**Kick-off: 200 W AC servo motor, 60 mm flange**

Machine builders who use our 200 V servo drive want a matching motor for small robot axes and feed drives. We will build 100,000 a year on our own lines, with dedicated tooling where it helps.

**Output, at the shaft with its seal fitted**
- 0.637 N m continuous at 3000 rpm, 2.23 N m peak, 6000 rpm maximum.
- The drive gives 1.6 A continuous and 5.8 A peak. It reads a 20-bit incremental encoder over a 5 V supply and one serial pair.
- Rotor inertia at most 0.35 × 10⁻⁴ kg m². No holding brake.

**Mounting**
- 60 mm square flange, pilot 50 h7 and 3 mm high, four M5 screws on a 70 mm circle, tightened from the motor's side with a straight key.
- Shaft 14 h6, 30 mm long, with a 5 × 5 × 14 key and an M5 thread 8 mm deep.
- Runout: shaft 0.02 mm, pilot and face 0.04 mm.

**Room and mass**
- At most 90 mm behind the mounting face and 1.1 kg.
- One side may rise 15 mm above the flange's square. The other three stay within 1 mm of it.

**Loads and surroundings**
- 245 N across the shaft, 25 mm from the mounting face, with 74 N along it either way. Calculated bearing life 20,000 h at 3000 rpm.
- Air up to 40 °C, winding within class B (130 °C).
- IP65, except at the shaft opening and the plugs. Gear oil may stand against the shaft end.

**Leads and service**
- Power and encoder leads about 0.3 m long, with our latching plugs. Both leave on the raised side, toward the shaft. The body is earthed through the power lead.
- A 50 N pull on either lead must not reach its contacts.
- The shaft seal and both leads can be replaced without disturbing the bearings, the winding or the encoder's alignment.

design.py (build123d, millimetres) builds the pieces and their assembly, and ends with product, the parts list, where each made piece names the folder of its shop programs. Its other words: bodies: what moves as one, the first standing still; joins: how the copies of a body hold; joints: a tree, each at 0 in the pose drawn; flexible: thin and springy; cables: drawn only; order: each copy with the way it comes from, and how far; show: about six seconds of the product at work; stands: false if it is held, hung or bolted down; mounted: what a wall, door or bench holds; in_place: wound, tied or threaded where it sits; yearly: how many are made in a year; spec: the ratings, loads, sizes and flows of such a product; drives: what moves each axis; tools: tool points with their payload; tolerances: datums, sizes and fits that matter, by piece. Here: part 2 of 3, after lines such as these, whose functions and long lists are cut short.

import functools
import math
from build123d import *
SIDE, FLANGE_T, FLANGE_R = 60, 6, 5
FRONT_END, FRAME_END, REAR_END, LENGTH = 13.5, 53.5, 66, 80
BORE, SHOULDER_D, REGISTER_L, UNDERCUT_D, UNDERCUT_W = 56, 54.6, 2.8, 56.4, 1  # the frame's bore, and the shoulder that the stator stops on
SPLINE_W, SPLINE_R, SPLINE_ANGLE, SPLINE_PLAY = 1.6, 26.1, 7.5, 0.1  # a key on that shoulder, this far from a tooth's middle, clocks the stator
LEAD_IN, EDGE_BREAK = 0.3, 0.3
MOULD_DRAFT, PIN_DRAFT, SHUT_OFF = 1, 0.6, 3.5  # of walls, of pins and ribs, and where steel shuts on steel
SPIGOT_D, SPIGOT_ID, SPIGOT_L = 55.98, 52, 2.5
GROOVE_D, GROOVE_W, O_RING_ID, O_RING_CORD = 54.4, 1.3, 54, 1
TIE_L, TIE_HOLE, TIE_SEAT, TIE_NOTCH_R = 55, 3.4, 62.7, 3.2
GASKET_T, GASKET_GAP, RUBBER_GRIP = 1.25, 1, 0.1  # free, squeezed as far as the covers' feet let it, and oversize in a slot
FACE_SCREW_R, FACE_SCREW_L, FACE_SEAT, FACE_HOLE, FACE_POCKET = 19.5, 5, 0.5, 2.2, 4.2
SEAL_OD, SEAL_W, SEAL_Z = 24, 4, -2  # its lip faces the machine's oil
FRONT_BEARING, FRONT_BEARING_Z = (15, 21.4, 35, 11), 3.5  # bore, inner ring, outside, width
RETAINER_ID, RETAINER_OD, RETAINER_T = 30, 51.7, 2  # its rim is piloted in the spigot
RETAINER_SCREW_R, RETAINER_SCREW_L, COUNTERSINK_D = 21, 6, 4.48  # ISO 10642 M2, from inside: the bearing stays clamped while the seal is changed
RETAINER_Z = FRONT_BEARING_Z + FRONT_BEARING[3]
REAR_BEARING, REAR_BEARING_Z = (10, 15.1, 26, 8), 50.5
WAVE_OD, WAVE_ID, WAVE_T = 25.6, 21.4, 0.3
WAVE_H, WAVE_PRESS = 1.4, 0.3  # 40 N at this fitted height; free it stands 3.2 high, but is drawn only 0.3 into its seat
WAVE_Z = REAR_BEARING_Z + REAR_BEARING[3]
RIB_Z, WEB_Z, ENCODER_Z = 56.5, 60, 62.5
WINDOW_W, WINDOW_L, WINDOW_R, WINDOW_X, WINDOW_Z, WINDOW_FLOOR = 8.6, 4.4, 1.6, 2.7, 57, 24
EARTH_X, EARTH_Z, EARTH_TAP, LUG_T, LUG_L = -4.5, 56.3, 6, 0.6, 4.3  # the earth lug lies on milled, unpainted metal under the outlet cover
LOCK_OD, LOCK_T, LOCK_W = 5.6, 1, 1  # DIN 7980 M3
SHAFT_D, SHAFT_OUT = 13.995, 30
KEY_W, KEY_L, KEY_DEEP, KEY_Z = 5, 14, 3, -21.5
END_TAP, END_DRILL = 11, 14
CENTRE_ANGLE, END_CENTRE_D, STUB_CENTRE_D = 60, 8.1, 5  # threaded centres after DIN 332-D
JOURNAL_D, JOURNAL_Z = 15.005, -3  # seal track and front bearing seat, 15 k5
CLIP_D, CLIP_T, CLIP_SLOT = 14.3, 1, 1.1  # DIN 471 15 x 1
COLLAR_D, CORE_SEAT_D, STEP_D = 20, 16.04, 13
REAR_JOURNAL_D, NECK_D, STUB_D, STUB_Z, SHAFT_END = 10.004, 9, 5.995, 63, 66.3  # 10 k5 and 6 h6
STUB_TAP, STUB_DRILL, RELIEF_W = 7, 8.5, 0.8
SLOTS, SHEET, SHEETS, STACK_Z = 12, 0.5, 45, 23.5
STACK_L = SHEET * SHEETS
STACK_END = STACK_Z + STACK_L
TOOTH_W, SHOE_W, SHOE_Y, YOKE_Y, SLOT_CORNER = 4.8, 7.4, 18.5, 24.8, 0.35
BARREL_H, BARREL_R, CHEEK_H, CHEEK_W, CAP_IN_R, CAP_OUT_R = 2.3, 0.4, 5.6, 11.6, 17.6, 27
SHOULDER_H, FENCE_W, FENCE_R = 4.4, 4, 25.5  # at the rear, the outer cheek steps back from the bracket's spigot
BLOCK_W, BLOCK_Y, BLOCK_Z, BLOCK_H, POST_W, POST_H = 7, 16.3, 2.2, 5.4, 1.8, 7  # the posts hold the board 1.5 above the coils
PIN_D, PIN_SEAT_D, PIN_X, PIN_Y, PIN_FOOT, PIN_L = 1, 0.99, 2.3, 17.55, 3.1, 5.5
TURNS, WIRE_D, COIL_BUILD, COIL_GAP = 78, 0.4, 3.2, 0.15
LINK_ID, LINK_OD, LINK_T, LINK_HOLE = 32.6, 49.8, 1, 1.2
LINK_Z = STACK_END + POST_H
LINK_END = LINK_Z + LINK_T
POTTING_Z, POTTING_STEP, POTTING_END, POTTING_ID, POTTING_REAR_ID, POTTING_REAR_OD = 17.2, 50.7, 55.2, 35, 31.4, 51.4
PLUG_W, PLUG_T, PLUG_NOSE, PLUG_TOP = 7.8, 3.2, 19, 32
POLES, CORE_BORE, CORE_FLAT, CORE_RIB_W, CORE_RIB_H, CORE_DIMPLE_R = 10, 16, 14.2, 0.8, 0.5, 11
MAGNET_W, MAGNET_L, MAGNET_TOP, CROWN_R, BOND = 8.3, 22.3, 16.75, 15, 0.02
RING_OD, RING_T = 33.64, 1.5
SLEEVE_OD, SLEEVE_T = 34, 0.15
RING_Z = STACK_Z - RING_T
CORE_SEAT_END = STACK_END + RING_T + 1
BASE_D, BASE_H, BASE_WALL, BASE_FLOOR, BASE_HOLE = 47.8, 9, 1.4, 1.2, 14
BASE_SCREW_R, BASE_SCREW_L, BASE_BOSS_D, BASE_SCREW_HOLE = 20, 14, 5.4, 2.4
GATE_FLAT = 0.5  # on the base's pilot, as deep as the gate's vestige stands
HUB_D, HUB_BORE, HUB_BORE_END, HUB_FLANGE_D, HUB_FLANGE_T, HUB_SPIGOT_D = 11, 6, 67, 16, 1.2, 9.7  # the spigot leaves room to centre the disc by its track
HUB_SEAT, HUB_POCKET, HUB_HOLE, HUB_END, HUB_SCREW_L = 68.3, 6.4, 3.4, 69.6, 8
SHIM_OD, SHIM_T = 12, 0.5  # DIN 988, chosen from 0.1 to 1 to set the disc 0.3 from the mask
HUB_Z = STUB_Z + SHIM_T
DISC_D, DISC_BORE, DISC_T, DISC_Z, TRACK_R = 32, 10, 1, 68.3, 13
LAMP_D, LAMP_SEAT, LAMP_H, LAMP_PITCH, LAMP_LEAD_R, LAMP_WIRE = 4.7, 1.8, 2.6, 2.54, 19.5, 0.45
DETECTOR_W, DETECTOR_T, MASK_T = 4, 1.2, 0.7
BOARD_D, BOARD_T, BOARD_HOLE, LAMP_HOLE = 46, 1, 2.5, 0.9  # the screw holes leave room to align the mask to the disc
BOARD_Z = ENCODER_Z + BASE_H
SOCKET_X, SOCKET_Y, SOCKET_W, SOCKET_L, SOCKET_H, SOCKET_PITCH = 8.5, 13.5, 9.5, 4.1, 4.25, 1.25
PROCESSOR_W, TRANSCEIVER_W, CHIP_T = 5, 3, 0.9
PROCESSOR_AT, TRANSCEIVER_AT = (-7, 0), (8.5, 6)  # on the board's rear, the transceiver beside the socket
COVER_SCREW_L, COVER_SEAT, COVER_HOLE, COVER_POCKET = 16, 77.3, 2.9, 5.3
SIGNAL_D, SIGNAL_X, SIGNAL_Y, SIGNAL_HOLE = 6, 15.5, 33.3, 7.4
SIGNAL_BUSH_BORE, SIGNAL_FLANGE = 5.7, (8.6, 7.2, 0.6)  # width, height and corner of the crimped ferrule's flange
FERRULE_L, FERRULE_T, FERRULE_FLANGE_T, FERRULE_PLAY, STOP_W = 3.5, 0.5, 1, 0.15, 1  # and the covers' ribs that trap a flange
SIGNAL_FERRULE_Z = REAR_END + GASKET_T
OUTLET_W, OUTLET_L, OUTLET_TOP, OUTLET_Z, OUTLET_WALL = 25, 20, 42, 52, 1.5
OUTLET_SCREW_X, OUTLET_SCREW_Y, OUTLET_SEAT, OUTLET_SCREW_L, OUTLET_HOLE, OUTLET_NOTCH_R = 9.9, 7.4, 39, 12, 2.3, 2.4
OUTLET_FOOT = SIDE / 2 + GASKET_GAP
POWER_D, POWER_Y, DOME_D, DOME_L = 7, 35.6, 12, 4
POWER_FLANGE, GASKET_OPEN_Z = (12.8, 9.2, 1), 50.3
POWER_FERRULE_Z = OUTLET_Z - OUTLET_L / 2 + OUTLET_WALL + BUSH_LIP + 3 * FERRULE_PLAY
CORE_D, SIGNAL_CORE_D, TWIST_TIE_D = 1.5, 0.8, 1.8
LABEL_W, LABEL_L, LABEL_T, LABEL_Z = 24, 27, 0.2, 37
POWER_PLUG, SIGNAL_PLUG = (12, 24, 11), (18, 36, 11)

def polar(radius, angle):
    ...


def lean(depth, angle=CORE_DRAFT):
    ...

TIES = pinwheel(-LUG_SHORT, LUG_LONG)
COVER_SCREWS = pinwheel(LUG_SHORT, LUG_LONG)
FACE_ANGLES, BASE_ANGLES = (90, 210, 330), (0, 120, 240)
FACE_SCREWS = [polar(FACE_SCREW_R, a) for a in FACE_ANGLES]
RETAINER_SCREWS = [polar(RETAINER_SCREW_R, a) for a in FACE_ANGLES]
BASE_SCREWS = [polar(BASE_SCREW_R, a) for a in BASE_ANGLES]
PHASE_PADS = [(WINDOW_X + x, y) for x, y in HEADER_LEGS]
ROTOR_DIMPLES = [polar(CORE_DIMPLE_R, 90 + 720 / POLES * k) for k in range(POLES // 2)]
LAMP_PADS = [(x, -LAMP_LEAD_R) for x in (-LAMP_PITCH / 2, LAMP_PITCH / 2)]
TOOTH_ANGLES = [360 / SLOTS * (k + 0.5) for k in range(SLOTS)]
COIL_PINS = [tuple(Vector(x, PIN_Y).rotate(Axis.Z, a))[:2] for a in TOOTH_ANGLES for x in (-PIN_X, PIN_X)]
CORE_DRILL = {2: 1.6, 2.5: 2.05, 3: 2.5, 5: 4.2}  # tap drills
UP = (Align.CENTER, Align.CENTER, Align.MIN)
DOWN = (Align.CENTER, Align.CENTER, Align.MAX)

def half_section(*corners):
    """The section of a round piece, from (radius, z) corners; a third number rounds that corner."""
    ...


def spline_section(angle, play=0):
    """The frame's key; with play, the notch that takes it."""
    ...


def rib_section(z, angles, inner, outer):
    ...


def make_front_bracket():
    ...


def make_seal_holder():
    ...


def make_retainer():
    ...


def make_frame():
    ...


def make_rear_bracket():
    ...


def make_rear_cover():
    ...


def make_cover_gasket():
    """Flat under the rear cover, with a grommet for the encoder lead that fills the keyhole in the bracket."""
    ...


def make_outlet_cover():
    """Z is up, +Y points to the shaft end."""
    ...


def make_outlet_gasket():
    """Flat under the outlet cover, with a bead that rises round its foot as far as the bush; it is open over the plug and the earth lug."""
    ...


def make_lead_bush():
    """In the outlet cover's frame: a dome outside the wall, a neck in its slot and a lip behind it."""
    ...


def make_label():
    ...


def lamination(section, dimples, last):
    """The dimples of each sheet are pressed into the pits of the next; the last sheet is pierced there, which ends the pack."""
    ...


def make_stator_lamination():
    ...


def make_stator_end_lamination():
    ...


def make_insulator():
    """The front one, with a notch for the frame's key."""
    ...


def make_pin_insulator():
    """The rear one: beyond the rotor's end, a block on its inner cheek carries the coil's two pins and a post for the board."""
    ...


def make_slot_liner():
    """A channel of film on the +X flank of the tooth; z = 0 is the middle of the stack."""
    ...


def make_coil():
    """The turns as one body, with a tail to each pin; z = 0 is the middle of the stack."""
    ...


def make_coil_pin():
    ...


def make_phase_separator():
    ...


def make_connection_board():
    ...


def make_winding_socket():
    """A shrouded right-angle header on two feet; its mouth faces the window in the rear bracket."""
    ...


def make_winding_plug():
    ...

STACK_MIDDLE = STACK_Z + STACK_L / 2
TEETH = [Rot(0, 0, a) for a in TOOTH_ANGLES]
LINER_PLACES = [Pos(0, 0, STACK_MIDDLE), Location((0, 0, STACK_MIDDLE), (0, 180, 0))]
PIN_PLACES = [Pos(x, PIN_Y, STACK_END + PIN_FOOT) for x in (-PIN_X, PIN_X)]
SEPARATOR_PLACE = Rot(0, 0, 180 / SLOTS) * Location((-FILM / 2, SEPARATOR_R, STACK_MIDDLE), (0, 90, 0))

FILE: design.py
def make_potting():
    """The resin over both winding heads and the board, joined through the slot openings; poured under vacuum, it leaves the socket's mouth clear."""
    front, rear, block = STACK_Z - CHEEK_H, STACK_END + CHEEK_H, STACK_END + BLOCK_Z
    bore, rear_bore, neck = POTTING_ID / 2, POTTING_REAR_ID / 2, POTTING_REAR_OD / 2
    with BuildPart() as potting:
        revolve(half_section((bore, POTTING_Z), (SHOULDER_D / 2, POTTING_Z), (SHOULDER_D / 2, STACK_Z), (BORE / 2, STACK_END), (BORE / 2, POTTING_STEP), (neck, POTTING_STEP),
                             (neck - lean(POTTING_END - POTTING_STEP), POTTING_END), (rear_bore, POTTING_END), (rear_bore, block), (bore, block)), Axis.Z)
        extrude(Pos(0, 0, POTTING_Z) * spline_section(270 + SPLINE_ANGLE), STACK_Z - POTTING_Z, mode=Mode.SUBTRACT)
        # the wound ring as one envelope: iron, and coils between their cheeks
        revolve(half_section((SHOE_Y, front), (CAP_OUT_R, front), (CAP_OUT_R, STACK_Z), (BORE, STACK_Z), (BORE, STACK_END), (CAP_OUT_R, STACK_END), (CAP_OUT_R, STACK_END + SHOULDER_H),
                             (FENCE_R, STACK_END + SHOULDER_H), (FENCE_R, rear), (SHOE_Y, rear)), Axis.Z, mode=Mode.SUBTRACT)
        for start, end, inside in ((front, block, CAP_IN_R - 1), (block, LINK_Z, BLOCK_Y)):
            with BuildSketch(Plane.XY.offset(start)):
                with PolarLocations(inside, SLOTS, TOOTH_ANGLES[0]):
                    Rectangle(SHOE_Y + 1.2 - inside, SHOE_W, align=(Align.MIN, Align.CENTER))
            extrude(amount=end - start, mode=Mode.SUBTRACT)
        with Locations((0, 0, LINK_Z)):
            add(make_connection_board(), mode=Mode.SUBTRACT)
        with Locations(*[(x, y, LINK_Z) for x, y in COIL_PINS]):
            Cylinder(LINK_HOLE / 2, STACK_END + PIN_FOOT + PIN_L - LINK_Z, align=UP, mode=Mode.SUBTRACT)
        with Locations(*[(x, y, LINK_Z) for x, y in PHASE_PADS]):
            Cylinder(LINK_HOLE / 2, LINK_T, align=UP, mode=Mode.SUBTRACT)
        with Locations((WINDOW_X, 0, LINK_END)):
            add(make_winding_socket(), mode=Mode.SUBTRACT)
    return potting.part


# ---------------------------------------------------------------- rotor


def shaft_corners():
    """The shaft's outline from the output end to the encoder stub."""
    c = 0.5
    end, journal, collar, seat, step, rear, neck, stub = (d / 2 for d in (SHAFT_D, JOURNAL_D, COLLAR_D, CORE_SEAT_D, STEP_D, REAR_JOURNAL_D, NECK_D, STUB_D))
    return [(end - c, -SHAFT_OUT), (end, c - SHAFT_OUT), (end, JOURNAL_Z), (journal, JOURNAL_Z + 1.2), (journal, RETAINER_Z), (collar, RETAINER_Z),
            (collar, RING_Z), (seat, RING_Z), (seat, CORE_SEAT_END - 1), (seat - c, CORE_SEAT_END), (step, CORE_SEAT_END), (step, REAR_BEARING_Z),
            (rear, REAR_BEARING_Z), (rear, WAVE_Z + c), (neck, WAVE_Z + c + 1), (neck, STUB_Z), (stub, STUB_Z), (stub, SHAFT_END - 0.2), (stub - 0.2, SHAFT_END)]


# floor diameter, from, to: the circlip's groove, and a relief at each shoulder
SHAFT_GROOVES = [(CLIP_D, FRONT_BEARING_Z - CLIP_SLOT, FRONT_BEARING_Z), (14.6, RETAINER_Z - CLIP_SLOT, RETAINER_Z),
                 (15.6, RING_Z, RING_Z + RELIEF_W), (9.6, REAR_BEARING_Z, REAR_BEARING_Z + RELIEF_W), (5.6, STUB_Z, STUB_Z + RELIEF_W)]


def make_shaft():
    with BuildPart() as shaft:
        revolve(half_section((0, -SHAFT_OUT), *shaft_corners(), (0, SHAFT_END)), Axis.Z)
        for floor, start, end in SHAFT_GROOVES:
            revolve(half_section((floor / 2, start), (COLLAR_D, start), (COLLAR_D, end), (floor / 2, end)), Axis.Z, mode=Mode.SUBTRACT)
        with BuildSketch(Plane.YZ.offset(SHAFT_D / 2 - KEY_DEEP)):
            with Locations((0, KEY_Z)):
                SlotOverall(KEY_L, KEY_W, rotation=90)
        extrude(amount=KEY_DEEP, mode=Mode.SUBTRACT)
        for place, size, centre, depths in ((Location((0, 0, -SHAFT_OUT), (180, 0, 0)), 5, END_CENTRE_D, (END_TAP, END_DRILL)), (Pos(0, 0, SHAFT_END), 3, STUB_CENTRE_D, (STUB_TAP, STUB_DRILL))):
            with Locations(place):
                CounterBoreHole(CORE_DRILL[size] / 2, size / 2, *depths)
                CounterSinkHole(size / 2, centre / 2, depths[0], CENTRE_ANGLE)
    return shaft.part


def rotor_section():
    """A flat for each magnet, and a rib between two flats."""
    with BuildSketch() as section:
        corner = RegularPolygon(CORE_FLAT, POLES, major_radius=False).radius
        with PolarLocations(corner - CORE_RIB_H, POLES):
            RectangleRounded(4 * CORE_RIB_H, CORE_RIB_W, 0.25)
        Circle(CORE_BORE / 2, mode=Mode.SUBTRACT)
    return section.sketch


def make_rotor_lamination():
    return lamination(rotor_section(), ROTOR_DIMPLES, last=False)


def make_rotor_end_lamination():
    return lamination(rotor_section(), ROTOR_DIMPLES, last=True)


def make_magnet():
    with BuildPart() as magnet:
        with BuildSketch():
            with Locations((0, CORE_FLAT + BOND)):
                Rectangle(MAGNET_W, MAGNET_TOP, align=(Align.CENTER, Align.MIN))
            with Locations((0, MAGNET_TOP - CROWN_R)):
                Circle(CROWN_R, mode=Mode.INTERSECT)
        extrude(amount=MAGNET_L)
    return magnet.part


def make_balance_ring():
    with BuildPart() as ring:
        Cylinder(RING_OD / 2, RING_T, align=UP)
        Hole(CORE_BORE / 2)
    return ring.part


def make_magnet_sleeve():
    with BuildPart() as sleeve:
        Cylinder(SLEEVE_OD / 2, STACK_L + 2 * RING_T, align=UP)
        Hole(SLEEVE_OD / 2 - SLEEVE_T)
    return sleeve.part


# ---------------------------------------------------------------- encoder


def hub_corners():
    """The hub's section: outside from the shim to the rear, then inside back again."""
    c, body, flange, spigot, bore = LEAD_IN, HUB_D / 2, HUB_FLANGE_D / 2, HUB_SPIGOT_D / 2, HUB_BORE / 2
    return [(body, HUB_Z), (body, DISC_Z - HUB_FLANGE_T), (flange, DISC_Z - HUB_FLANGE_T), (flange, DISC_Z), (spigot, DISC_Z), (spigot, HUB_END - c), (spigot - c, HUB_END),
            (HUB_POCKET / 2, HUB_END), (HUB_POCKET / 2, HUB_SEAT), (HUB_HOLE / 2, HUB_SEAT), (HUB_HOLE / 2, HUB_BORE_END), (bore, HUB_BORE_END), (bore, HUB_Z + c), (bore + c, HUB_Z)]


def make_encoder_hub():
    with BuildPart() as hub:
        revolve(half_section(*hub_corners()), Axis.Z)
    return hub.part


def make_code_disc():
    with BuildPart() as disc:
        Cylinder(DISC_D / 2, DISC_T, align=UP)
        Hole(DISC_BORE / 2)
    return disc.part


def make_encoder_base():
    """A cup that shuts the optics in; it carries the lamp in a collar, and the board on its rim."""
    outer, inner = BASE_D / 2, BASE_D / 2 - BASE_WALL
    with BuildPart() as base:
        revolve(half_section((BASE_HOLE / 2, 0), (outer, 0), (outer - lean(BASE_H, MOULD_DRAFT), BASE_H), (inner, BASE_H), (inner - lean(BASE_H, MOULD_DRAFT), BASE_FLOOR, 0.6), (BASE_HOLE / 2 + 0.1, BASE_FLOOR)), Axis.Z)
        with BuildSketch():
            with Locations(*BASE_SCREWS):
                Circle(BASE_BOSS_D / 2)
            add(rib_section(0, BASE_ANGLES, BASE_SCREW_R, inner + 0.6))
        extrude(amount=BASE_H, taper=MOULD_DRAFT)
        with BuildSketch():
            with Locations((0, -TRACK_R)):
                Circle(LAMP_D / 2 + BASE_FLOOR)
        extrude(amount=LAMP_SEAT + LAMP_H, taper=MOULD_DRAFT)
        with BuildSketch(Plane.XY.offset(LAMP_SEAT)):
            with Locations((0, -TRACK_R)):
                Circle(LAMP_D / 2 + 0.03)
        extrude(amount=LAMP_H, taper=-MOULD_DRAFT, mode=Mode.SUBTRACT)
        with BuildSketch(Plane.XY.offset(BASE_FLOOR)):
            with Locations((0, -TRACK_R + 1)):
                Rectangle(LAMP_PITCH + 0.8, LAMP_D + 1, align=(Align.CENTER, Align.MAX))  # way for the lamp's leads
        extrude(amount=BASE_H, taper=-MOULD_DRAFT, mode=Mode.SUBTRACT)
        with BuildSketch():
            with Locations(*BASE_SCREWS):
                Circle(BASE_SCREW_HOLE / 2 - 0.1)
        extrude(amount=BASE_H, taper=-PIN_DRAFT, mode=Mode.SUBTRACT)
        # a flat behind one boss keeps the gate off the pilot
        split(bisect_by=Plane((outer - GATE_FLAT, 0, 0), z_dir=(1, 0, lean(1, MOULD_DRAFT))), keep=Keep.BOTTOM)
    return base.part


def make_lamp():
    """A can with a collimating lens; its leads are bent out past the disc and up to the board. z = 0 is the can's underside."""
    run, drop = LAMP_LEAD_R - TRACK_R, LAMP_WIRE / 2 + 0.1
    with BuildPart() as lamp:
        revolve(half_section((0, 0), (LAMP_D / 2, 0), (LAMP_D / 2, LAMP_H), (1.9, LAMP_H), (1.9, LAMP_H + 1, 0.9), (0, LAMP_H + 1)), Axis.Z)
        with Locations((-LAMP_PITCH / 2, 0, -drop), (LAMP_PITCH / 2, 0, -drop)):
            Box(LAMP_WIRE, LAMP_WIRE, 1, align=UP)
            Box(LAMP_WIRE, run, LAMP_WIRE, align=(Align.CENTER, Align.MAX, Align.CENTER))
        with Locations((-LAMP_PITCH / 2, -run, -drop), (LAMP_PITCH / 2, -run, -drop)):
            Box(LAMP_WIRE, LAMP_WIRE, BASE_H - LAMP_SEAT + BOARD_T + 1, align=UP)
    return lamp.part


def make_detector():
    with BuildPart() as detector:
        Box(DETECTOR_W, DETECTOR_W, DETECTOR_T, align=DOWN)
    return detector.part


def make_mask():
    with BuildPart() as mask:
        Box(DETECTOR_W, DETECTOR_W, MASK_T, align=DOWN)
    return mask.part


def make_chip(width):
    """Processor or transceiver; the regulator and the passive parts round them aren't drawn."""
    with BuildPart() as chip:
        Box(width, width, CHIP_T, align=UP)
    return chip.part


def make_encoder_board():
    with BuildPart() as board:
        with BuildSketch():
            Circle(BOARD_D / 2)
            with Locations(*BASE_SCREWS):
                Circle(BOARD_HOLE / 2, mode=Mode.SUBTRACT)
            with Locations(*LAMP_PADS):
                Circle(LAMP_HOLE / 2, mode=Mode.SUBTRACT)
        extrude(amount=BOARD_T)
    return board.part


def board_plug_section(y, play=0):
    """The five-way plug, with its key on one side."""
    with BuildSketch(Plane.XZ.offset(-y)) as section:
        with Locations((0, SOCKET_H / 2)):
            Rectangle(SOCKET_W - 2 + 2 * play, SOCKET_H - 1.6 + 2 * play)
        with Locations((SOCKET_PITCH, SOCKET_H - 0.8)):
            Rectangle(1.5 + 2 * play, 0.6 + 2 * play)
    return section.sketch


def make_board_socket():
    with BuildPart() as socket:
        Box(SOCKET_W, SOCKET_L, SOCKET_H, align=UP)
        extrude(board_plug_section(SOCKET_L / 2, -0.01), SOCKET_L - 1, mode=Mode.SUBTRACT)
    return socket.part


def make_board_plug():
    with BuildPart() as plug:
        extrude(board_plug_section(SOCKET_L / 2 + 2), SOCKET_L + 1)
    return plug.part


# ---------------------------------------------------------------- standard parts


def make_pan_screw(d, length):
    """ISO 7045, cross recess."""
    head, high = {2: (4, 1.6), 3: (5.6, 2.4)}[d]
    with BuildPart() as screw:
        revolve(half_section((0, -length), (0.38 * d, -length), (d / 2, 0.12 * d - length), (d / 2, 0), (head / 2, 0), (head / 2, high, 0.55 * high), (0, high)), Axis.Z)
        for turn in (0, 90):
            with BuildSketch(Plane.XZ.rotated((0, 0, turn))):
                Polygon((-0.55 * d, high), (-0.15 * d, 0.3 * high), (0.15 * d, 0.3 * high), (0.55 * d, high), align=None)
            extrude(amount=0.12 * d, both=True, mode=Mode.SUBTRACT)
    return screw.part


def make_cap_screw(d, length):
    """ISO 4762, hexagon socket."""
    head, key = {2.5: (4.5, 2), 3: (5.5, 2.5)}[d]
    with BuildPart() as screw:
        revolve(half_section((0, -length), (0.38 * d, -length), (d / 2, 0.12 * d - length), (d / 2, 0), (head / 2, 0), (head / 2, 0.9 * d), (0.45 * head, d), (0, d)), Axis.Z)
        with BuildSketch(Plane.XY.offset(d)):
            RegularPolygon(key / 2, 6, major_radius=False)
        extrude(amount=-0.55 * d, mode=Mode.SUBTRACT)
    return screw.part


def make_retainer_screw():
    """ISO 10642 M2, countersunk, hexagon socket."""
    r, head, length = 2 / 2, COUNTERSINK_D / 2, RETAINER_SCREW_L
    with BuildPart() as screw:
        revolve(half_section((0, -length), (0.8 * r, -length), (r, 0.2 * r - length), (r, r - head), (head, 0), (0, 0)), Axis.Z)
        with BuildSketch():
            RegularPolygon(1.3 / 2, 6, major_radius=False)
        extrude(amount=-0.9, mode=Mode.SUBTRACT)
    return screw.part


def ball_track(bore, ring, outside, width):
    """Pitch radius and radius of the balls."""
    return (bore + outside) / 4, 0.15 * (outside - bore)


def make_inner_ring(bore, ring, outside, width):
    pitch, ball = ball_track(bore, ring, outside, width)
    with BuildPart() as inner:
        revolve(half_section((bore / 2 + LEAD_IN, 0), (ring / 2, 0), (ring / 2, width), (bore / 2 + LEAD_IN, width), (bore / 2, width - LEAD_IN), (bore / 2, LEAD_IN)), Axis.Z)
        with Locations((0, 0, width / 2)):
            Torus(pitch, ball + 0.02, mode=Mode.SUBTRACT)
    return inner.part


def make_outer_ring(bore, ring, outside, width):
    """With its row of balls and both seals, which lie a little below the faces."""
    c, seal, land = LEAD_IN, ring / 2 + 0.1, (bore + outside - ring) / 2
    pitch, ball = ball_track(bore, ring, outside, width)
    with BuildPart() as outer:
        revolve(half_section((seal, c), (land, c), (land, 0), (outside / 2 - c, 0), (outside / 2, c), (outside / 2, width - c), (outside / 2 - c, width), (land, width), (land, width - c), (seal, width - c),
                             (seal, width - 3 * c), (land, width - 3 * c), (land, 3 * c), (seal, 3 * c)), Axis.Z)
        with Locations((0, 0, width / 2)):
            Torus(pitch, ball)
    return outer.part


def make_oil_seal():
    r, h, w = FRONT_BEARING[0] / 2, (SEAL_OD - FRONT_BEARING[0]) / 2, SEAL_W
    case = [(0.93, 0), (1.01, 0.1), (1.01, 0.9), (0.93, 1), (0.76, 1), (0.72, 0.95), (0.72, 0.28)]
    lip = [(0.3, 0.28), (0.25, 0.42), (0.3, 0.56), (0.3, 0.76), (0.36, 0.8), (0.36, 0.88), (0.3, 0.95), (0.23, 0.95), (0, 0.72), (0.205, 0.28), (0.22, 0)]
    with BuildPart() as seal:
        revolve(half_section(*[(r + a * h, b * w) for a, b in case], *[(r + a * w, b * w) for a, b in lip]), Axis.Z)
        with Locations((0, 0, 0.66 * w)):
            Torus(r + 0.34 * w, 0.07 * w)  # garter spring
    return seal.part


def make_o_ring():
    with BuildPart() as ring:
        Torus((O_RING_ID + O_RING_CORD) / 2, O_RING_CORD / 2)
    return ring.part


def make_wave_washer():
    wave, turns = (WAVE_H + WAVE_PRESS - WAVE_T) / 2, range(0, 360, 10)
    rims = [Edge.make_spline([(*polar(d / 2, a), wave + wave * math.cos(math.radians(3 * a))) for a in turns], periodic=True) for d in (WAVE_ID, WAVE_OD)]
    with BuildPart() as washer:
        extrude(Face.make_surface_from_curves(*rims), amount=WAVE_T, dir=(0, 0, 1))
    return washer.part


def make_circlip():
    inner, width, lug, gap, hole = CLIP_D / 2, 2.2, 3.6, 3.3, 1.7
    with BuildPart() as clip:
        with BuildSketch():
            with Locations((0, 0.2 * width)):
                Circle(inner + 0.8 * width)
            with Locations((0, -0.6 * inner)):
                Rectangle(3 * gap, inner + lug, align=(Align.CENTER, Align.MAX))
            Circle(inner + lug, mode=Mode.INTERSECT)
            Circle(inner, mode=Mode.SUBTRACT)
            Rectangle(gap, inner + 2 * lug, align=(Align.CENTER, Align.MAX), mode=Mode.SUBTRACT)
            with Locations((-gap, -inner - 1.2), (gap, -inner - 1.2)):
                Circle(hole / 2, mode=Mode.SUBTRACT)
        extrude(amount=CLIP_T)
    return clip.part


def make_key():
    with BuildPart() as key:
        with BuildSketch():
            SlotOverall(KEY_L, KEY_W + 0.02)
        extrude(amount=KEY_W)
        chamfer(key.faces().sort_by(Axis.Z)[0].edges() + key.faces().sort_by(Axis.Z)[-1].edges(), LEAD_IN)
    return key.part


def make_earth_lug():
    """A flag terminal: its barrel lies across the tongue, and takes the core from +X."""
    with BuildPart() as lug:
        with BuildSketch():
            Circle(2.75)
            Rectangle(4, LUG_L, align=(Align.CENTER, Align.MIN))
            Circle(1.6, mode=Mode.SUBTRACT)
        extrude(amount=LUG_T)
        with BuildSketch(Plane.YZ):
            with Locations((LUG_L, 1.4)):
                Circle(1.3)
                Circle(CORE_D / 2, mode=Mode.SUBTRACT)
        extrude(amount=2, both=True)
    return lug.part


def make_lock_washer():
    with BuildPart() as washer:
        Cylinder(LOCK_OD / 2, LOCK_T, align=UP)
        Hole(LOCK_OD / 2 - LOCK_W)
        with Locations(Location((LOCK_OD / 2, 0, LOCK_T / 2), (30, 0, 0))):
            Box(LOCK_OD / 2, 0.25, 4 * LOCK_T, mode=Mode.SUBTRACT)
    return washer.part


def make_shim():
    with BuildPart() as shim:
        Cylinder(SHIM_OD / 2, SHIM_T, align=UP)
        Hole(HUB_BORE / 2)
    return shim.part


def ferrule(lead, flange):
    """It is crimped on the sheath; its oblong flange is trapped in the cover against pull, push and twist."""
    with BuildPart() as sleeve:
        extrude(flange, FERRULE_FLANGE_T)
        Cylinder(lead / 2 + FERRULE_T, FERRULE_L, align=UP)
        Hole(lead / 2)
    return sleeve.part


def make_power_ferrule():
    with BuildSketch() as flange:
        RectangleRounded(*POWER_FLANGE)
    return ferrule(POWER_D, flange.sketch)


def make_signal_ferrule():
    """Its flange reaches to one side, and one corner follows the arch of the hood."""
    width, height, corner = SIGNAL_FLANGE
    with BuildSketch() as flange:
        with Locations((height / 2, 0)):
            Rectangle(width, height, align=(Align.MAX, Align.CENTER))
        fillet(flange.vertices().sort_by_distance((height, height, 0))[0], height / 2 - 0.1)
        fillet([v for v in flange.vertices() if v.X < 0 or v.Y < 0], corner)
    return ferrule(SIGNAL_D, flange.sketch)


def make_plug(size, columns, lead):
    """A latching plug with two rows of pins, one cell keyed; the lead enters at y = 0 and the pins point to +Y."""
    width, length, height = size
    nose, pitch = 9, 4.2
    with BuildPart() as plug:
        Box(width, length - nose, height, align=(Align.CENTER, Align.MIN, Align.CENTER))
        fillet(plug.edges().filter_by(Axis.Y), 1.5)
        with BuildSketch(Plane.XZ.offset(nose - length)) as cells:
            with GridLocations(pitch, pitch, columns, 2):
                Rectangle(3.6, 3.6)
            chamfer(cells.vertices().group_by(Axis.X)[0].sort_by(Axis.Y)[0], 0.7)
            with GridLocations(pitch, pitch, columns, 2):
                Circle(1.2, mode=Mode.SUBTRACT)
            with GridLocations(pitch, pitch, columns, 2):
                Circle(0.6)
        extrude(amount=-nose)
        with BuildSketch(Plane.YZ.offset(-1.5)):
            top, root = height / 2, length - nose - 3
            Polygon((root, top), (root + 2, top), (root + 2, top + 1.2), (length - 4, top + 1.2), (length - 4, top + 0.3), (length - 2, top + 2.2), (root - 5, top + 2.2), (root - 5, top + 1.2), (root, top + 1.2), align=None)
        extrude(amount=3)
        with BuildSketch(Plane.XZ):
            Circle(lead / 2)
        extrude(amount=-6, mode=Mode.SUBTRACT)
    return plug.part


MOTOR = Plane(origin=(0, 0, SIDE / 2), x_dir=(-1, 0, 0), z_dir=(0, 1, 0)).location
OUTLET = MOTOR * Location((0, OUTLET_FOOT, OUTLET_Z), (-90, 0, 0))
FORWARD = Rot(180, 0, 0)
POWER_PLUG_AT = Location((-28, 108, POWER_PLUG[2] / 2), (0, 0, -75))
SIGNAL_PLUG_AT = Location((-30, 89, SIGNAL_PLUG[2] / 2), (0, 0, -80))
EARTH = OUTLET * Pos(EARTH_X, OUTLET_Z - EARTH_Z, -GASKET_GAP)


def at(x=0, y=0, z=0):
    return MOTOR * Pos(x, y, z)


if __name__ == "__main__":
    stator_lamination, stator_end_lamination, rotor_lamination = make_stator_lamination(), make_stator_end_lamination(), make_rotor_lamination()
    insulator, pin_insulator, liner = make_insulator(), make_pin_insulator(), make_slot_liner()
    coil, coil_pin, separator, magnet, balance_ring, o_ring = make_coil(), make_coil_pin(), make_phase_separator(), make_magnet(), make_balance_ring(), make_o_ring()
    face_screw, outlet_screw, encoder_screw = make_pan_screw(2, FACE_SCREW_L), make_pan_screw(2, OUTLET_SCREW_L), make_pan_screw(2, BASE_SCREW_L)
    tie_screw, cover_screw, retainer_screw = make_cap_screw(3, TIE_L), make_cap_screw(2.5, COVER_SCREW_L), make_retainer_screw()
    assembly = Compound(children=[
        MOTOR * make_front_bracket(),  # Front bracket-1
        MOTOR * make_seal_holder(),  # Seal holder-1
        at(z=SEAL_Z + SEAL_W) * FORWARD * make_oil_seal(),  # Oil seal-1
        at(z=FRONT_BEARING_Z) * make_outer_ring(*FRONT_BEARING),  # Front bearing outer ring-1
        at(z=FRONT_BEARING_Z) * make_inner_ring(*FRONT_BEARING),  # Front bearing inner ring-1
        at(z=RETAINER_Z) * make_retainer(),  # Bearing retainer-1
        *[at(x, y, RETAINER_Z + RETAINER_T) * retainer_screw for x, y in RETAINER_SCREWS],  # Retainer screw
        *[at(x, y, FACE_SEAT) * FORWARD * face_screw for x, y in FACE_SCREWS],  # Face screw
        MOTOR * make_frame(),  # Frame-1
        *[at(z=z) * o_ring for z in (FRONT_END + GROOVE_W / 2, FRAME_END - GROOVE_W / 2)],  # O-ring
        *[MOTOR * tooth * Pos(0, 0, STACK_Z + SHEET * k) * stator_lamination for tooth in TEETH for k in range(SHEETS - 1)],  # Stator lamination
        *[MOTOR * tooth * Pos(0, 0, STACK_END - SHEET) * stator_end_lamination for tooth in TEETH],  # Stator end lamination
        *[MOTOR * tooth * Location((0, 0, STACK_Z), (0, 180, 0)) * insulator for tooth in TEETH],  # Insulator
        *[MOTOR * tooth * Pos(0, 0, STACK_END) * pin_insulator for tooth in TEETH],  # Pin insulator
        *[MOTOR * tooth * place * liner for tooth in TEETH for place in LINER_PLACES],  # Slot liner
        *[MOTOR * tooth * place * coil_pin for tooth in TEETH for place in PIN_PLACES],  # Coil pin
        *[MOTOR * tooth * Pos(0, 0, STACK_MIDDLE) * coil for tooth in TEETH],  # Coil
        *[MOTOR * tooth * SEPARATOR_PLACE * separator for tooth in TEETH],  # Phase separator
        at(z=LINK_Z) * make_connection_board(),  # Connection board-1
        at(WINDOW_X, 0, LINK_END) * make_winding_socket(),  # Winding socket-1
        MOTOR * make_potting(),  # Potting-1
        MOTOR * make_shaft(),  # Shaft-1
        at(SHAFT_D / 2 - KEY_DEEP, 0, KEY_Z) * Rot(0, 90, 0) * make_key(),  # Key-1
        at(z=FRONT_BEARING_Z - CLIP_T) * make_circlip(),  # Circlip-1
        *[at(z=z) * balance_ring for z in (RING_Z, STACK_END)],  # Balance ring
        *[at(z=STACK_Z + SHEET * k) * rotor_lamination for k in range(SHEETS - 1)],  # Rotor lamination
        at(z=STACK_END - SHEET) * make_rotor_end_lamination(),  # Rotor end lamination-1
        *[at(z=STACK_Z) * Rot(0, 0, 360 / POLES * k) * magnet for k in range(POLES)],  # Magnet
        at(z=RING_Z) * make_magnet_sleeve(),  # Magnet sleeve-1
        at(z=REAR_BEARING_Z) * make_outer_ring(*REAR_BEARING),  # Rear bearing outer ring-1
        at(z=REAR_BEARING_Z) * make_inner_ring(*REAR_BEARING),  # Rear bearing inner ring-1
        at(z=WAVE_Z) * make_wave_washer(),  # Wave washer-1
        MOTOR * make_rear_bracket(),  # Rear bracket-1
        *[at(x, y, TIE_SEAT) * tie_screw for x, y in TIES],  # Tie screw
        at(WINDOW_X, 0, LINK_END) * make_winding_plug(),  # Winding plug-1
        EARTH * make_earth_lug(),  # Earth lug-1
        EARTH * Pos(0, 0, LUG_T) * make_lock_washer(),  # Earth washer-1
        EARTH * Pos(0, 0, LUG_T + LOCK_T) * make_pan_screw(3, 6),  # Earth screw-1
        OUTLET * Pos(0, 0, -GASKET_GAP) * make_outlet_gasket(),  # Outlet gasket-1
        OUTLET * make_lead_bush(),  # Lead bush-1
        at(0, POWER_Y, POWER_FERRULE_Z) * make_power_ferrule(),  # Power lead ferrule-1
        OUTLET * make_outlet_cover(),  # Outlet cover-1
        *[OUTLET * Pos(0, 0, OUTLET_SEAT - OUTLET_FOOT) * place * outlet_screw for place in GridLocations(2 * OUTLET_SCREW_X, 2 * OUTLET_SCREW_Y, 2, 2)],  # Outlet screw
        at(z=ENCODER_Z) * make_encoder_base(),  # Encoder base-1
        at(0, -TRACK_R, ENCODER_Z + LAMP_SEAT) * make_lamp(),  # Encoder LED-1
        at(z=STUB_Z) * make_shim(),  # Hub shim-1
        MOTOR * make_encoder_hub(),  # Encoder hub-1
        at(z=DISC_Z) * make_code_disc(),  # Code disc-1
        at(z=HUB_SEAT) * make_pan_screw(3, HUB_SCREW_L),  # Hub screw-1
        at(z=BOARD_Z) * make_encoder_board(),  # Encoder board-1
        at(0, -TRACK_R, BOARD_Z) * make_detector(),  # Detector-1
        at(0, -TRACK_R, BOARD_Z - DETECTOR_T) * make_mask(),  # Slit mask-1
        at(*PROCESSOR_AT, BOARD_Z + BOARD_T) * make_chip(PROCESSOR_W),  # Processor-1
        at(*TRANSCEIVER_AT, BOARD_Z + BOARD_T) * make_chip(TRANSCEIVER_W),  # Transceiver-1
        at(SOCKET_X, SOCKET_Y, BOARD_Z + BOARD_T) * make_board_socket(),  # Board socket-1
        at(SOCKET_X, SOCKET_Y, BOARD_Z + BOARD_T) * make_board_plug(),  # Board plug-1
        *[at(x, y, BOARD_Z + BOARD_T) * encoder_screw for x, y in BASE_SCREWS],  # Encoder screw
        at(z=REAR_END) * make_cover_gasket(),  # Cover gasket-1
        at(SIGNAL_X, SIGNAL_Y, SIGNAL_FERRULE_Z) * make_signal_ferrule(),  # Encoder lead ferrule-1
        MOTOR * make_rear_cover(),  # Rear cover-1
        *[at(x, y, COVER_SEAT) * cover_screw for x, y in COVER_SCREWS],  # Cover screw
        at(-SIDE / 2, 0, LABEL_Z) * Rot(0, -90, 0) * make_label(),  # Label-1
        POWER_PLUG_AT * make_plug(POWER_PLUG, 2, POWER_D),  # Power plug-1
        SIGNAL_PLUG_AT * make_plug(SIGNAL_PLUG, 3, SIGNAL_D),  # Encoder plug-1
    ])

def copies(name, count, first=1):
    return [f"{name}-{k}" for k in range(first, first + count)]


def point(x, y, z):
    return list(at(x, y, z).position)


def inside(d, finish, *points):
    """A core through points of the motor's frame."""
    return {"d": d, "finish": finish, "through": [["housing", point(*p)] for p in points]}


def outside(d, *points):
    return {"d": d, "finish": "black rubber", "through": [["housing", list(p)] for p in points]}


def plug_end(place):
    return [(place * Pos(0, y, 0)).position for y in (-6, 0, 6)]


REAR, FRONT, ABOVE = [0, 1, 0], [0, -1, 0], [0, 0, 1]


def put(names, way=None, travel=40):
    return {"put": [names] if isinstance(names, str) else names, **({"from": way, "travel": travel} if way else {})}


def across(angle):
    """The way out from the axis, at an angle in the motor's frame."""
    x, y = polar(1, angle)
    return [-x, 0, y]


def phase_core(finish, x, y, lane):
    """From its place in the sheath, in one bend down into the plug."""
    return inside(CORE_D, finish, (x, POWER_Y + y, SHEATH_END), (0.8 * x + 0.2 * lane, POWER_Y + 0.7 * y + 0.8, WINDOW_Z - 5.5), (0.2 * x + 0.8 * lane, POWER_Y + 0.3 * y, WINDOW_Z - 1.8), (lane, PLUG_TOP, WINDOW_Z), (lane, PLUG_TOP - 3, WINDOW_Z))


def fit(d, z, band, **more):
    """A diameter on the motor's axis that is held to a band."""
    return {"at": [0, -d / 2, z], "size": band, **more}


def bracket_datums(shoulder, way, clock):
    """A bracket's face on the frame, the land of its spigot, and the side or hole that clocks it."""
    return [[0, -(SIDE + BORE) / 4, shoulder], [0, -SPIGOT_D / 2, shoulder + way * SPIGOT_LAND], clock]


def stator_pack(n):
    return [*copies("Stator lamination", SHEETS - 1, n * (SHEETS - 1) + 1), f"Stator end lamination-{n + 1}"]


def pack_steps(pack):
    """The progressive die stacks and presses the sheets, and delivers the pack as one part."""
    return [put(pack[0]), *[put(sheet, REAR, 5) for sheet in pack[1:]]]


def interlocks(pack):
    return [[a, b, "press"] for a, b in zip(pack, pack[1:])]


def segment_steps(n):
    liners = copies("Slot liner", 2, 2 * n + 1)
    return [*pack_steps(stator_pack(n)), put(f"Insulator-{n + 1}", FRONT, 8), put(f"Pin insulator-{n + 1}", REAR, 8),
            put(liners[0], across(TOOTH_ANGLES[n]), 10), put(liners[1], across(TOOTH_ANGLES[n] + 180), 10),
            put(copies("Coil pin", 2, 2 * n + 1), REAR, 8), {"put": [f"Coil-{n + 1}"], "in_place": "wound"}]


def segment_joins(n):
    pack, ends, pins = stator_pack(n), (f"Insulator-{n + 1}", f"Pin insulator-{n + 1}"), copies("Coil pin", 2, 2 * n + 1)
    return [*interlocks(pack), *[[piece, "Potting-1", "glue"] for piece in (pack[-1], *ends)],
            *[[pin, other, how] for pin in pins for other, how in ((ends[1], "press"), (f"Coil-{n + 1}", "solder"), ("Connection board-1", "solder"))]]


SHEATH_END, SIGNAL_END = POWER_FERRULE_Z + FERRULE_L + 0.3, SIGNAL_FERRULE_Z + FERRULE_L + 0.3
ROTOR_CORE, MAGNETS = [*copies("Rotor lamination", SHEETS - 1), "Rotor end lamination-1"], copies("Magnet", POLES)
SIGNAL_CORES = [(-1.3, -1.1), (-1.3, 0), (-1.3, 1.1), (0.3, -0.7), (0.3, 0.7)]
PLUG_Y, PLUG_Z = SOCKET_Y + SOCKET_L / 2 + 2, BOARD_Z + BOARD_T + SOCKET_H / 2
KNOT = (-5, 22, 71)
TIE_SIDE = [(20.6, 21, 60.6), (25.5, 20.5, 55.5), (30.5, 20, 50.6), (31, 19.6, 46), (31, 19, 30), (31, 18, 14), (30.4, 18, 9.6), (25.5, 18, 8.9), (22.4, 18, 7.6), (21.1, 18, 4.5), (20.4, 18, -0.4), (16, 18, -1)]
PHASE_CORES = [("white plastic", -1.2, -1.2), ("red plastic", -1.2, 1.2), ("blue plastic", 1.2, 1.2)]  # V, U and W in the sheath
LUG_Y, LUG_Z = SIDE / 2 + 1.4, EARTH_Z - LUG_L
SPIGOT_LAND, FRONT_SEAT_Z, REAR_SEAT_Z = (GROOVE_W + SPIGOT_L - LEAD_IN) / 2, FRONT_BEARING_Z + FRONT_BEARING[3] / 2, REAR_BEARING_Z + REAR_BEARING[3] / 2

product = {
    "name": "AC servo motor 200 W",
    "yearly": 100000,
    "pieces": {
        "Front bracket": {"folder": "front_bracket", "material": "aluminium A380", "finish": "aluminium"},
        "Seal holder": {"folder": "seal_holder", "material": "aluminium 6061-T6", "finish": "aluminium"},
        "Bearing retainer": {"folder": "bearing_retainer", "material": "steel DC01", "finish": "zinc steel"},
        "Frame": {"folder": "frame", "material": "aluminium 6063-T6", "finish": "black paint"},  # masked for the earth on its front face, and on a spot under the label
        "Rear bracket": {"folder": "rear_bracket", "material": "aluminium A380", "finish": "black paint"},  # masked for the earth under the lug and the tie screws' heads
        "Rear cover": {"folder": "rear_cover", "material": "PBT-GF30 V0", "finish": "black plastic"},
        "Cover gasket": {"folder": "cover_gasket", "material": "rubber NBR", "finish": "black rubber"},
        "Outlet cover": {"folder": "outlet_cover", "material": "PBT-GF30 V0", "finish": "black plastic"},
        "Outlet gasket": {"folder": "outlet_gasket", "material": "rubber NBR", "finish": "black rubber"},
        "Lead bush": {"folder": "lead_bush", "material": "rubber NBR", "finish": "black rubber"},
        "Label": {"folder": "label", "material": "PET", "finish": "white plastic"},
        "Stator lamination": {"folder": "stator_lamination", "material": "electrical steel M400-50A", "finish": "steel"},
        "Stator end lamination": {"folder": "stator_end_lamination", "material": "electrical steel M400-50A", "finish": "steel"},
        "Insulator": {"folder": "insulator", "material": "PBT-GF30 V0", "finish": "#e6dfc8 plastic"},
        "Pin insulator": {"folder": "pin_insulator", "material": "PBT-GF30 V0", "finish": "#e6dfc8 plastic"},
        "Slot liner": {"folder": "slot_liner", "material": "PET", "finish": "white plastic"},
        "Phase separator": {"folder": "phase_separator", "material": "PET", "finish": "white plastic"},
        "Connection board": {"folder": "connection_board", "material": "FR4", "finish": "green plastic"},
        "Shaft": {"folder": "shaft", "material": "steel C45", "finish": "bright steel"},
        "Rotor lamination": {"folder": "rotor_lamination", "material": "electrical steel M400-50A", "finish": "steel"},
        "Rotor end lamination": {"folder": "rotor_end_lamination", "material": "electrical steel M400-50A", "finish": "steel"},
        "Balance ring": {"folder": "balance_ring", "material": "brass C260", "finish": "brass"},
        "Magnet sleeve": {"folder": "magnet_sleeve", "material": "stainless steel 304", "finish": "stainless steel"},
        "Encoder hub": {"folder": "encoder_hub", "material": "aluminium 6061-T6", "finish": "aluminium"},
        "Encoder base": {"folder": "encoder_base", "material": "PBT-GF30 V0", "finish": "black plastic"},
        "Encoder board": {"folder": "encoder_board", "material": "FR4", "finish": "green plastic"},
        "Coil": {"bought": f"enamelled copper wire {WIRE_D} mm, grade 2, 155 C, {TURNS} turns", "material": "copper", "finish": "copper", "grams": 6.4},
        "Coil pin": {"bought": "tinned brass terminal pin 1 x 5.5, knurled foot", "material": "brass C260", "finish": "tin", "grams": 0.03},
        "Potting": {"bought": "heat-conducting epoxy potting resin, 155 C", "material": "resin", "finish": "#8a5a2b plastic", "grams": 28},
        "Magnet": {"bought": "neodymium magnet segment N42SH 8.3 x 2.5 x 22.3, nickel plated", "material": "neodymium", "finish": "nickel", "grams": 3.3},
        "Front bearing outer ring": {"bought": "BEARING 6202"},  # both bearings are sealed, with C3 clearance
        "Front bearing inner ring": {"bought": "BEARING 6202"},
        "Rear bearing outer ring": {"bought": "BEARING 6000"},
        "Rear bearing inner ring": {"bought": "BEARING 6000"},
        "Wave washer": {"bought": "wave spring washer for bearing 6000, 25.6 x 21.4 x 0.3, 40 N", "material": "spring steel", "finish": "bright steel", "grams": 0.365, "flexible": True},
        "Circlip": {"bought": "shaft circlip DIN 471 15 x 1, groove 14.3 x 1.1", "material": "spring steel", "finish": "blackened spring steel", "grams": 0.718, "flexible": True},
        "Key": {"bought": "parallel key DIN6885 A 5 x 5 x 14, steel C45", "material": "steel C45", "finish": "bright steel", "grams": 2.5},
        "Oil seal": {"bought": "rotary shaft seal 15 x 24 x 4, type A, fkm", "material": "rubber FKM", "finish": "black rubber", "grams": 2.6},
        "O-ring": {"bought": f"ORING {O_RING_ID}x{O_RING_CORD}"},
        "Face screw": {"bought": f"ISO7045 M2x{FACE_SCREW_L}", "finish": "zinc steel"},
        "Retainer screw": {"bought": f"ISO10642 M2x{RETAINER_SCREW_L}"},
        "Tie screw": {"bought": f"ISO4762 M3x{TIE_L}", "finish": "blackened steel"},
        "Outlet screw": {"bought": f"ISO7045 M2x{OUTLET_SCREW_L}", "finish": "blackened steel"},
        "Cover screw": {"bought": f"ISO4762 M2.5x{COVER_SCREW_L}", "finish": "blackened steel"},
        "Encoder screw": {"bought": f"ISO7045 M2x{BASE_SCREW_L}"},
        "Hub screw": {"bought": f"ISO7045 M3x{HUB_SCREW_L}"},
        "Earth screw": {"bought": "ISO7045 M3x6"},
        "Earth washer": {"bought": "spring lock washer M3, DIN 7980, square section, 3.1 x 5.6 x 1", "material": "zinc steel", "finish": "zinc steel", "grams": 0.102},
        "Hub shim": {"bought": "shim ring 6 x 12 x 0.5, steel, DIN 988", "material": "spring steel", "finish": "bright steel", "grams": 0.33},
        "Winding socket": {"bought": "right-angle board socket, 3 pins, shrouded, keyed, 250 V 8 A, 125 C", "material": "PA6-GF30 V0", "finish": "black plastic", "grams": 0.4},
        "Winding plug": {"bought": "crimp plug, 3 pins, keyed, 250 V 8 A, 125 C", "material": "PA6-GF30 V0", "finish": "white plastic", "grams": 0.5},
        "Earth lug": {"bought": "bare crimp flag ring terminal 0.5 mm2, M3", "material": "copper", "finish": "tin", "grams": 0.3},
        "Power lead ferrule": {"bought": "crimp ferrule for 7 mm cable, flange 12.8 x 9.2, cable clamp", "material": "brass C260", "finish": "brass", "grams": 0.92},
        "Encoder lead ferrule": {"bought": "crimp ferrule for 6 mm cable, flange 8.6 x 7.2, cable clamp", "material": "brass C260", "finish": "brass", "grams": 0.48},
        "Code disc": {"bought": "chrome-on-glass code disc 32 x 10 x 1, 2048 lines, index and commutation tracks", "material": "glass", "finish": "clear", "grams": 1.8},
        "Slit mask": {"bought": "chrome-on-glass slit mask 4 x 4", "material": "glass", "finish": "clear", "grams": 0.03},
        "Encoder LED": {"bought": "infrared LED 850 nm 50 mA, TO-46 with collimating lens, 125 C", "finish": "nickel", "grams": 0.3},
        "Detector": {"bought": "photodiode array for sine encoders, 3.3 V, QFN-16 4 x 4, 125 C", "finish": "black plastic", "grams": 0.05},
        "Processor": {"bought": "microcontroller with two 12-bit converters and quadrature counter, 3.3 V, QFN-32 5 x 5, 125 C", "finish": "black plastic", "grams": 0.06},
        "Transceiver": {"bought": "RS-485 transceiver, half duplex, 3.3 V, SON-8 3 x 3, 125 C", "finish": "black plastic", "grams": 0.02},
        "Board socket": {"bought": "latching board socket, 5 pins, 1.25 mm pitch, side entry, 1 A, 105 C", "material": "PA6", "finish": "#efe9d8 plastic", "grams": 0.2},
        "Board plug": {"bought": "latching crimp plug, 5 pins, 1.25 mm pitch, keyed, 1 A, 105 C", "material": "PA6", "finish": "white plastic", "grams": 0.1},
        "Power plug": {"bought": "latching plug, 4 pins, keyed, 600 V 9 A", "material": "PA6", "finish": "white plastic", "grams": 4},
        "Encoder plug": {"bought": "shielded latching plug, 6 pins, keyed, 30 V 1 A", "material": "PA6", "finish": "black plastic", "grams": 10},
    },
    "bodies": {
        "housing": ["Front bracket-1"],
        "rotor": ["Shaft-1", "Key-1", "Circlip-1", "Front bearing inner ring-1", "Rear bearing inner ring-1", *copies("Balance ring", 2), *ROTOR_CORE, *MAGNETS, "Magnet sleeve-1", "Hub shim-1", "Encoder hub-1", "Code disc-1", "Hub screw-1"],
    },
    "joins": [
        *[join for n in range(SLOTS) for join in segment_joins(n)],
        ["Potting-1", "Frame-1", "glue"],  # the frame is also shrunk over the ring of twelve stacks, and that grip carries the torque
        ["Winding socket-1", "Connection board-1", "solder"],
        ["Winding plug-1", "Winding socket-1", "press"],  # its contacts grip, and a rib of the outlet cover stands over it
        *interlocks(ROTOR_CORE),
        *[[piece, "Shaft-1", "press"] for piece in (*ROTOR_CORE, *copies("Balance ring", 2), "Front bearing inner ring-1", "Rear bearing inner ring-1", "Key-1")],
        *[[magnet, other, "glue"] for magnet in MAGNETS for other in ("Balance ring-1", "Magnet sleeve-1")],  # its main bond is to its flat, across the laminations' edges
        *[["Magnet sleeve-1", ring, "glue"] for ring in copies("Balance ring", 2)],
        ["Oil seal-1", "Seal holder-1", "press"],
        ["Code disc-1", "Encoder hub-1", "glue"],
        # flange sealant: no oil passes round the seal holder, and no water along the joint that runs under the outlet; it fills that joint out to its edge and round the tie screws
        ["Seal holder-1", "Front bracket-1", "glue"],
        ["Rear bracket-1", "Frame-1", "glue"],
        # thread locker, of the kind that a screwdriver undoes
        ["Hub screw-1", "Shaft-1", "glue"],
        *[[screw, "Front bracket-1", "glue"] for screw in (*copies("Face screw", 3), *copies("Retainer screw", 3))],
        *[[screw, "Rear bracket-1", "glue"] for screw in (*copies("Encoder screw", 3), *copies("Cover screw", 4))],
        *[[screw, part, "glue"] for screw, part in zip(copies("Outlet screw", 4), ["Rear bracket-1", "Frame-1"] * 2)],
        ["Encoder LED-1", "Encoder base-1", "glue"],
        ["Encoder LED-1", "Encoder board-1", "solder"],
        ["Detector-1", "Encoder board-1", "solder"],
        ["Slit mask-1", "Detector-1", "glue"],
        ["Processor-1", "Encoder board-1", "solder"],
        ["Transceiver-1", "Encoder board-1", "solder"],
        ["Board socket-1", "Encoder board-1", "solder"],
        ["Board plug-1", "Board socket-1", "press"],  # its latch holds it
        ["Label-1", "Frame-1", "glue"],
    ],
    "joints": [{"name": "shaft", "type": "hinge", "on": "housing", "moves": "rotor", "at": point(0, 0, 0), "axis": FRONT}],
    "drives": [{"joint": "shaft", "by": ["Coil-1", "Magnet-1"], "rated": 0.637, "peak": 2.23, "speed": 36000, "brake": False}],
    "tools": [{"on": "Shaft-1", "at": point(0, 0, -25), "payload_kg": 25}],  # the shaft lifts nothing: this is its rated side load of 245 N
    # Rails, both from the servo drive in its cabinet, which also holds the fuses, the stop circuit (safe torque off) and the overload protection:
    #   200 V three-phase, 1.6 A rated, 5.8 A peak: power plug, power lead 4 x 0.5 mm2, winding plug and socket, connection board, twelve coils in star; earth core to its lug on the rear bracket, in the outlet
    #   5 V, 0.1 A: encoder plug, encoder lead (5 V, 0 V, data pair, shield), board plug, encoder board; its 3.3 V regulator feeds LED, detector, processor and transceiver
    "cables": [
        outside(POWER_D, point(0, POWER_Y, SHEATH_END), point(0, POWER_Y, 42), point(0, POWER_Y, 36), (-1.2, 25, 65.2), (-4.5, 11, 64.6), (-8.3, -3, 63.8), (-13, -15, 60.4), (-19.5, -24, 54.4), (-29, -27.5, 45.5),
                (-43, -24, 34), (-59, -13, 20), (-69, 3, 7.5), (-71, 21, 4.2), (-70, 41, 3.6), (-69, 61, 3.6), (-63, 83, 3.6), (-49, 101, 4.4), *plug_end(POWER_PLUG_AT)),
        outside(SIGNAL_D, point(SIGNAL_X, SIGNAL_Y, SIGNAL_END), point(SIGNAL_X, SIGNAL_Y, REAR_END), point(SIGNAL_X + 0.4, SIGNAL_Y + 0.2, 60), (-16.6, 43, 63.5), (-13.5, 23, 63.3), (-18, 5, 63.3), (-22.6, -10, 62), (-25.5, -24, 57.5),
                (-28.3, -35, 50), (-32, -40, 40.5), (-37, -36.5, 29), (-44.5, -22, 17), (-53, 2, 9), (-59, 28, 5), (-61.5, 50, 3.2), (-58, 70, 3.2), (-48, 83, 4.4), *plug_end(SIGNAL_PLUG_AT)),
        *[phase_core(*core, lane) for core, (lane, _) in zip(PHASE_CORES, PHASE_PADS)],
        # the earth core lies in a loop, so that it is the last to come taut
        inside(CORE_D, "green plastic", (1.2, POWER_Y - 1.2, SHEATH_END), (2.4, 34.8, 50.2), (5, 37, 50.6), (8, 37, 51.2), (9.6, 34.4, 51.8), (8, 31.9, LUG_Z), (4, LUG_Y, LUG_Z), (EARTH_X + 2, LUG_Y, LUG_Z), (EARTH_X, LUG_Y, LUG_Z)),
        # the twist tie that holds both leads for shipping, once round the body from its knot; it is a flat strip, drawn round
        outside(TWIST_TIE_D, KNOT, (1, 22, 68.6), (9, 22, 64.4), (17, 21.5, 61.4), *TIE_SIDE, *[(-x, y, z) for x, y, z in TIE_SIDE[::-1]], (-16.9, 22, 65.5), (-13.5, 22, 67.4), (-9, 22, 68.4),
                (-7.4, 20.4, 70.2), (-5.5, 20, 72), (-2, 20, 71), (3, 20, 67.4), (8, 19.5, 63.4)),
        *[inside(SIGNAL_CORE_D, finish, (SIGNAL_X + x, SIGNAL_Y + y, SIGNAL_END), (SIGNAL_X + x - 1, SIGNAL_Y + y, PLUG_Z - 1.2), (SOCKET_X + 1 + k * 0.6, SIGNAL_Y - 1 - k * 0.4, PLUG_Z), (SOCKET_X + k * 1.1, 26, PLUG_Z), (SOCKET_X + k * SOCKET_PITCH, PLUG_Y, PLUG_Z))
          for k, (x, y), finish in zip((2, 1, 0, -1, -2), SIGNAL_CORES, ("red plastic", "black plastic", "blue plastic", "white plastic", "grey plastic"))],
    ],
    "order": [
        *[{"group": f"segment {n + 1}", "steps": segment_steps(n)} for n in range(SLOTS)],
        {"group": "link", "steps": [put("Connection board-1"), put("Winding socket-1", REAR, 10)]},
        # the segments are dovetailed into a ring on a mandrel of the bore's size; the hot frame comes to rest on its shoulder and key, and only then is the board soldered on
        {"group": "stator", "steps": [
            put("@segment 1"), *[put(f"@segment {n + 1}", REAR) for n in range(1, SLOTS)],
            put(copies("Phase separator", SLOTS), REAR), put("Frame-1", FRONT, 50), put("@link", REAR, 15), {"put": ["Potting-1"], "in_place": "poured"}]},
        {"group": "rotor pack", "steps": pack_steps(ROTOR_CORE)},
        {"group": "rotor", "steps": [
            put("Shaft-1"), put("Balance ring-1", REAR, 50), put("@rotor pack", REAR, 50),
            *[put(magnet, across(90 + 360 / POLES * k), 10) for k, magnet in enumerate(MAGNETS)], put("Balance ring-2", REAR), put("Magnet sleeve-1", REAR, 50),
            # the rear bearing is pressed on by its inner ring while the shaft stands on the anvil; the stator passes over it later
            put(["Rear bearing outer ring-1", "Rear bearing inner ring-1"], REAR, 25)]},
        {"group": "seal", "steps": [put("Seal holder-1"), put("Oil seal-1", REAR, 10)]},
        {"group": "rear end", "steps": [put("Rear bracket-1"), put("O-ring-2", FRONT, 10), put("Wave washer-1", FRONT, 15)]},
        {"group": "reader", "steps": [put("Encoder board-1"), put("Detector-1", FRONT, 10), put("Slit mask-1", FRONT, 10), put("Processor-1", REAR, 10), put("Transceiver-1", REAR, 10), put("Board socket-1", REAR, 10)]},
        put("Front bracket-1"),
        put(["Front bearing outer ring-1", "Front bearing inner ring-1"], REAR, 20),
        put("Bearing retainer-1", REAR, 15),
        put(copies("Retainer screw", 3), REAR, 15),
        put("@rotor", REAR, 60),
        put("Circlip-1", FRONT),
        put("@seal", FRONT),
        put(copies("Face screw", 3), FRONT, 25),
        put("O-ring-1", REAR, 60),
        put("@stator", REAR, 60),
        put("@rear end", REAR, 25),
        put(copies("Tie screw", 4), REAR, 65),
        put("Outlet gasket-1", ABOVE, 15),
        # the power lead comes as a tested harness, with plug, lug, ferrule and bush on it
        put("Winding plug-1", ABOVE, 20),
        put("Earth lug-1", ABOVE, 15),
        put("Earth washer-1", ABOVE, 15),  # captive on its screw
        put("Earth screw-1", ABOVE, 20),
        put("Lead bush-1", ABOVE, 15),
        put("Power lead ferrule-1", ABOVE, 15),
        put("Outlet cover-1", ABOVE, 20),
        put(copies("Outlet screw", 4), ABOVE, 20),
        put("Encoder base-1", REAR, 15),
        put("Encoder LED-1", REAR, 15),
        put("Hub shim-1", REAR, 15),  # chosen by gauging the hub's flange from the rim of the base, while the cup is open
        put("Encoder hub-1", REAR, 15),
        put("Hub screw-1", REAR, 15),
        # the disc is centred by its own track under a microscope while the shaft turns, to 3 um (0.8 arcmin), and fixed there with UV adhesive
        put("Code disc-1", REAR, 10),
        # the reader is shifted on live signals until sine and cosine are equal and in quadrature; then its screws are tightened and locked
        put("@reader", REAR, 15),
        put(copies("Encoder screw", 3), REAR, 20),
        # the encoder lead comes as a tested harness, with plug, ferrule and gasket on it: it is laid into the keyhole from above, and the gasket slid home
        put("Cover gasket-1", REAR, 20),
        put("Encoder lead ferrule-1", REAR, 15),
        put("Board plug-1", ABOVE, 12),
        # phasing: direct current from U to V and W locks the rotor, and the disc's angle there is written to the board's memory;
        # the processor adds that offset to the index and commutation tracks, so the disc may stand at any angle to the magnets
        put("Rear cover-1", REAR, 20),
        put(copies("Cover screw", 4), REAR, 25),
        put("Key-1", across(0), 10),
        put("Label-1", across(180), 10),
        put(["Power plug-1", "Encoder plug-1"], ABOVE, 20),  # they come crimped to their leads
    ],
    "show": [{"move": {"shaft": 90}, "seconds": 0.8}, {"move": {"shaft": 270}, "seconds": 1}, {"move": {"shaft": -90}, "seconds": 1.4}, {"move": {"shaft": 1080}, "seconds": 3, "steady": True}],
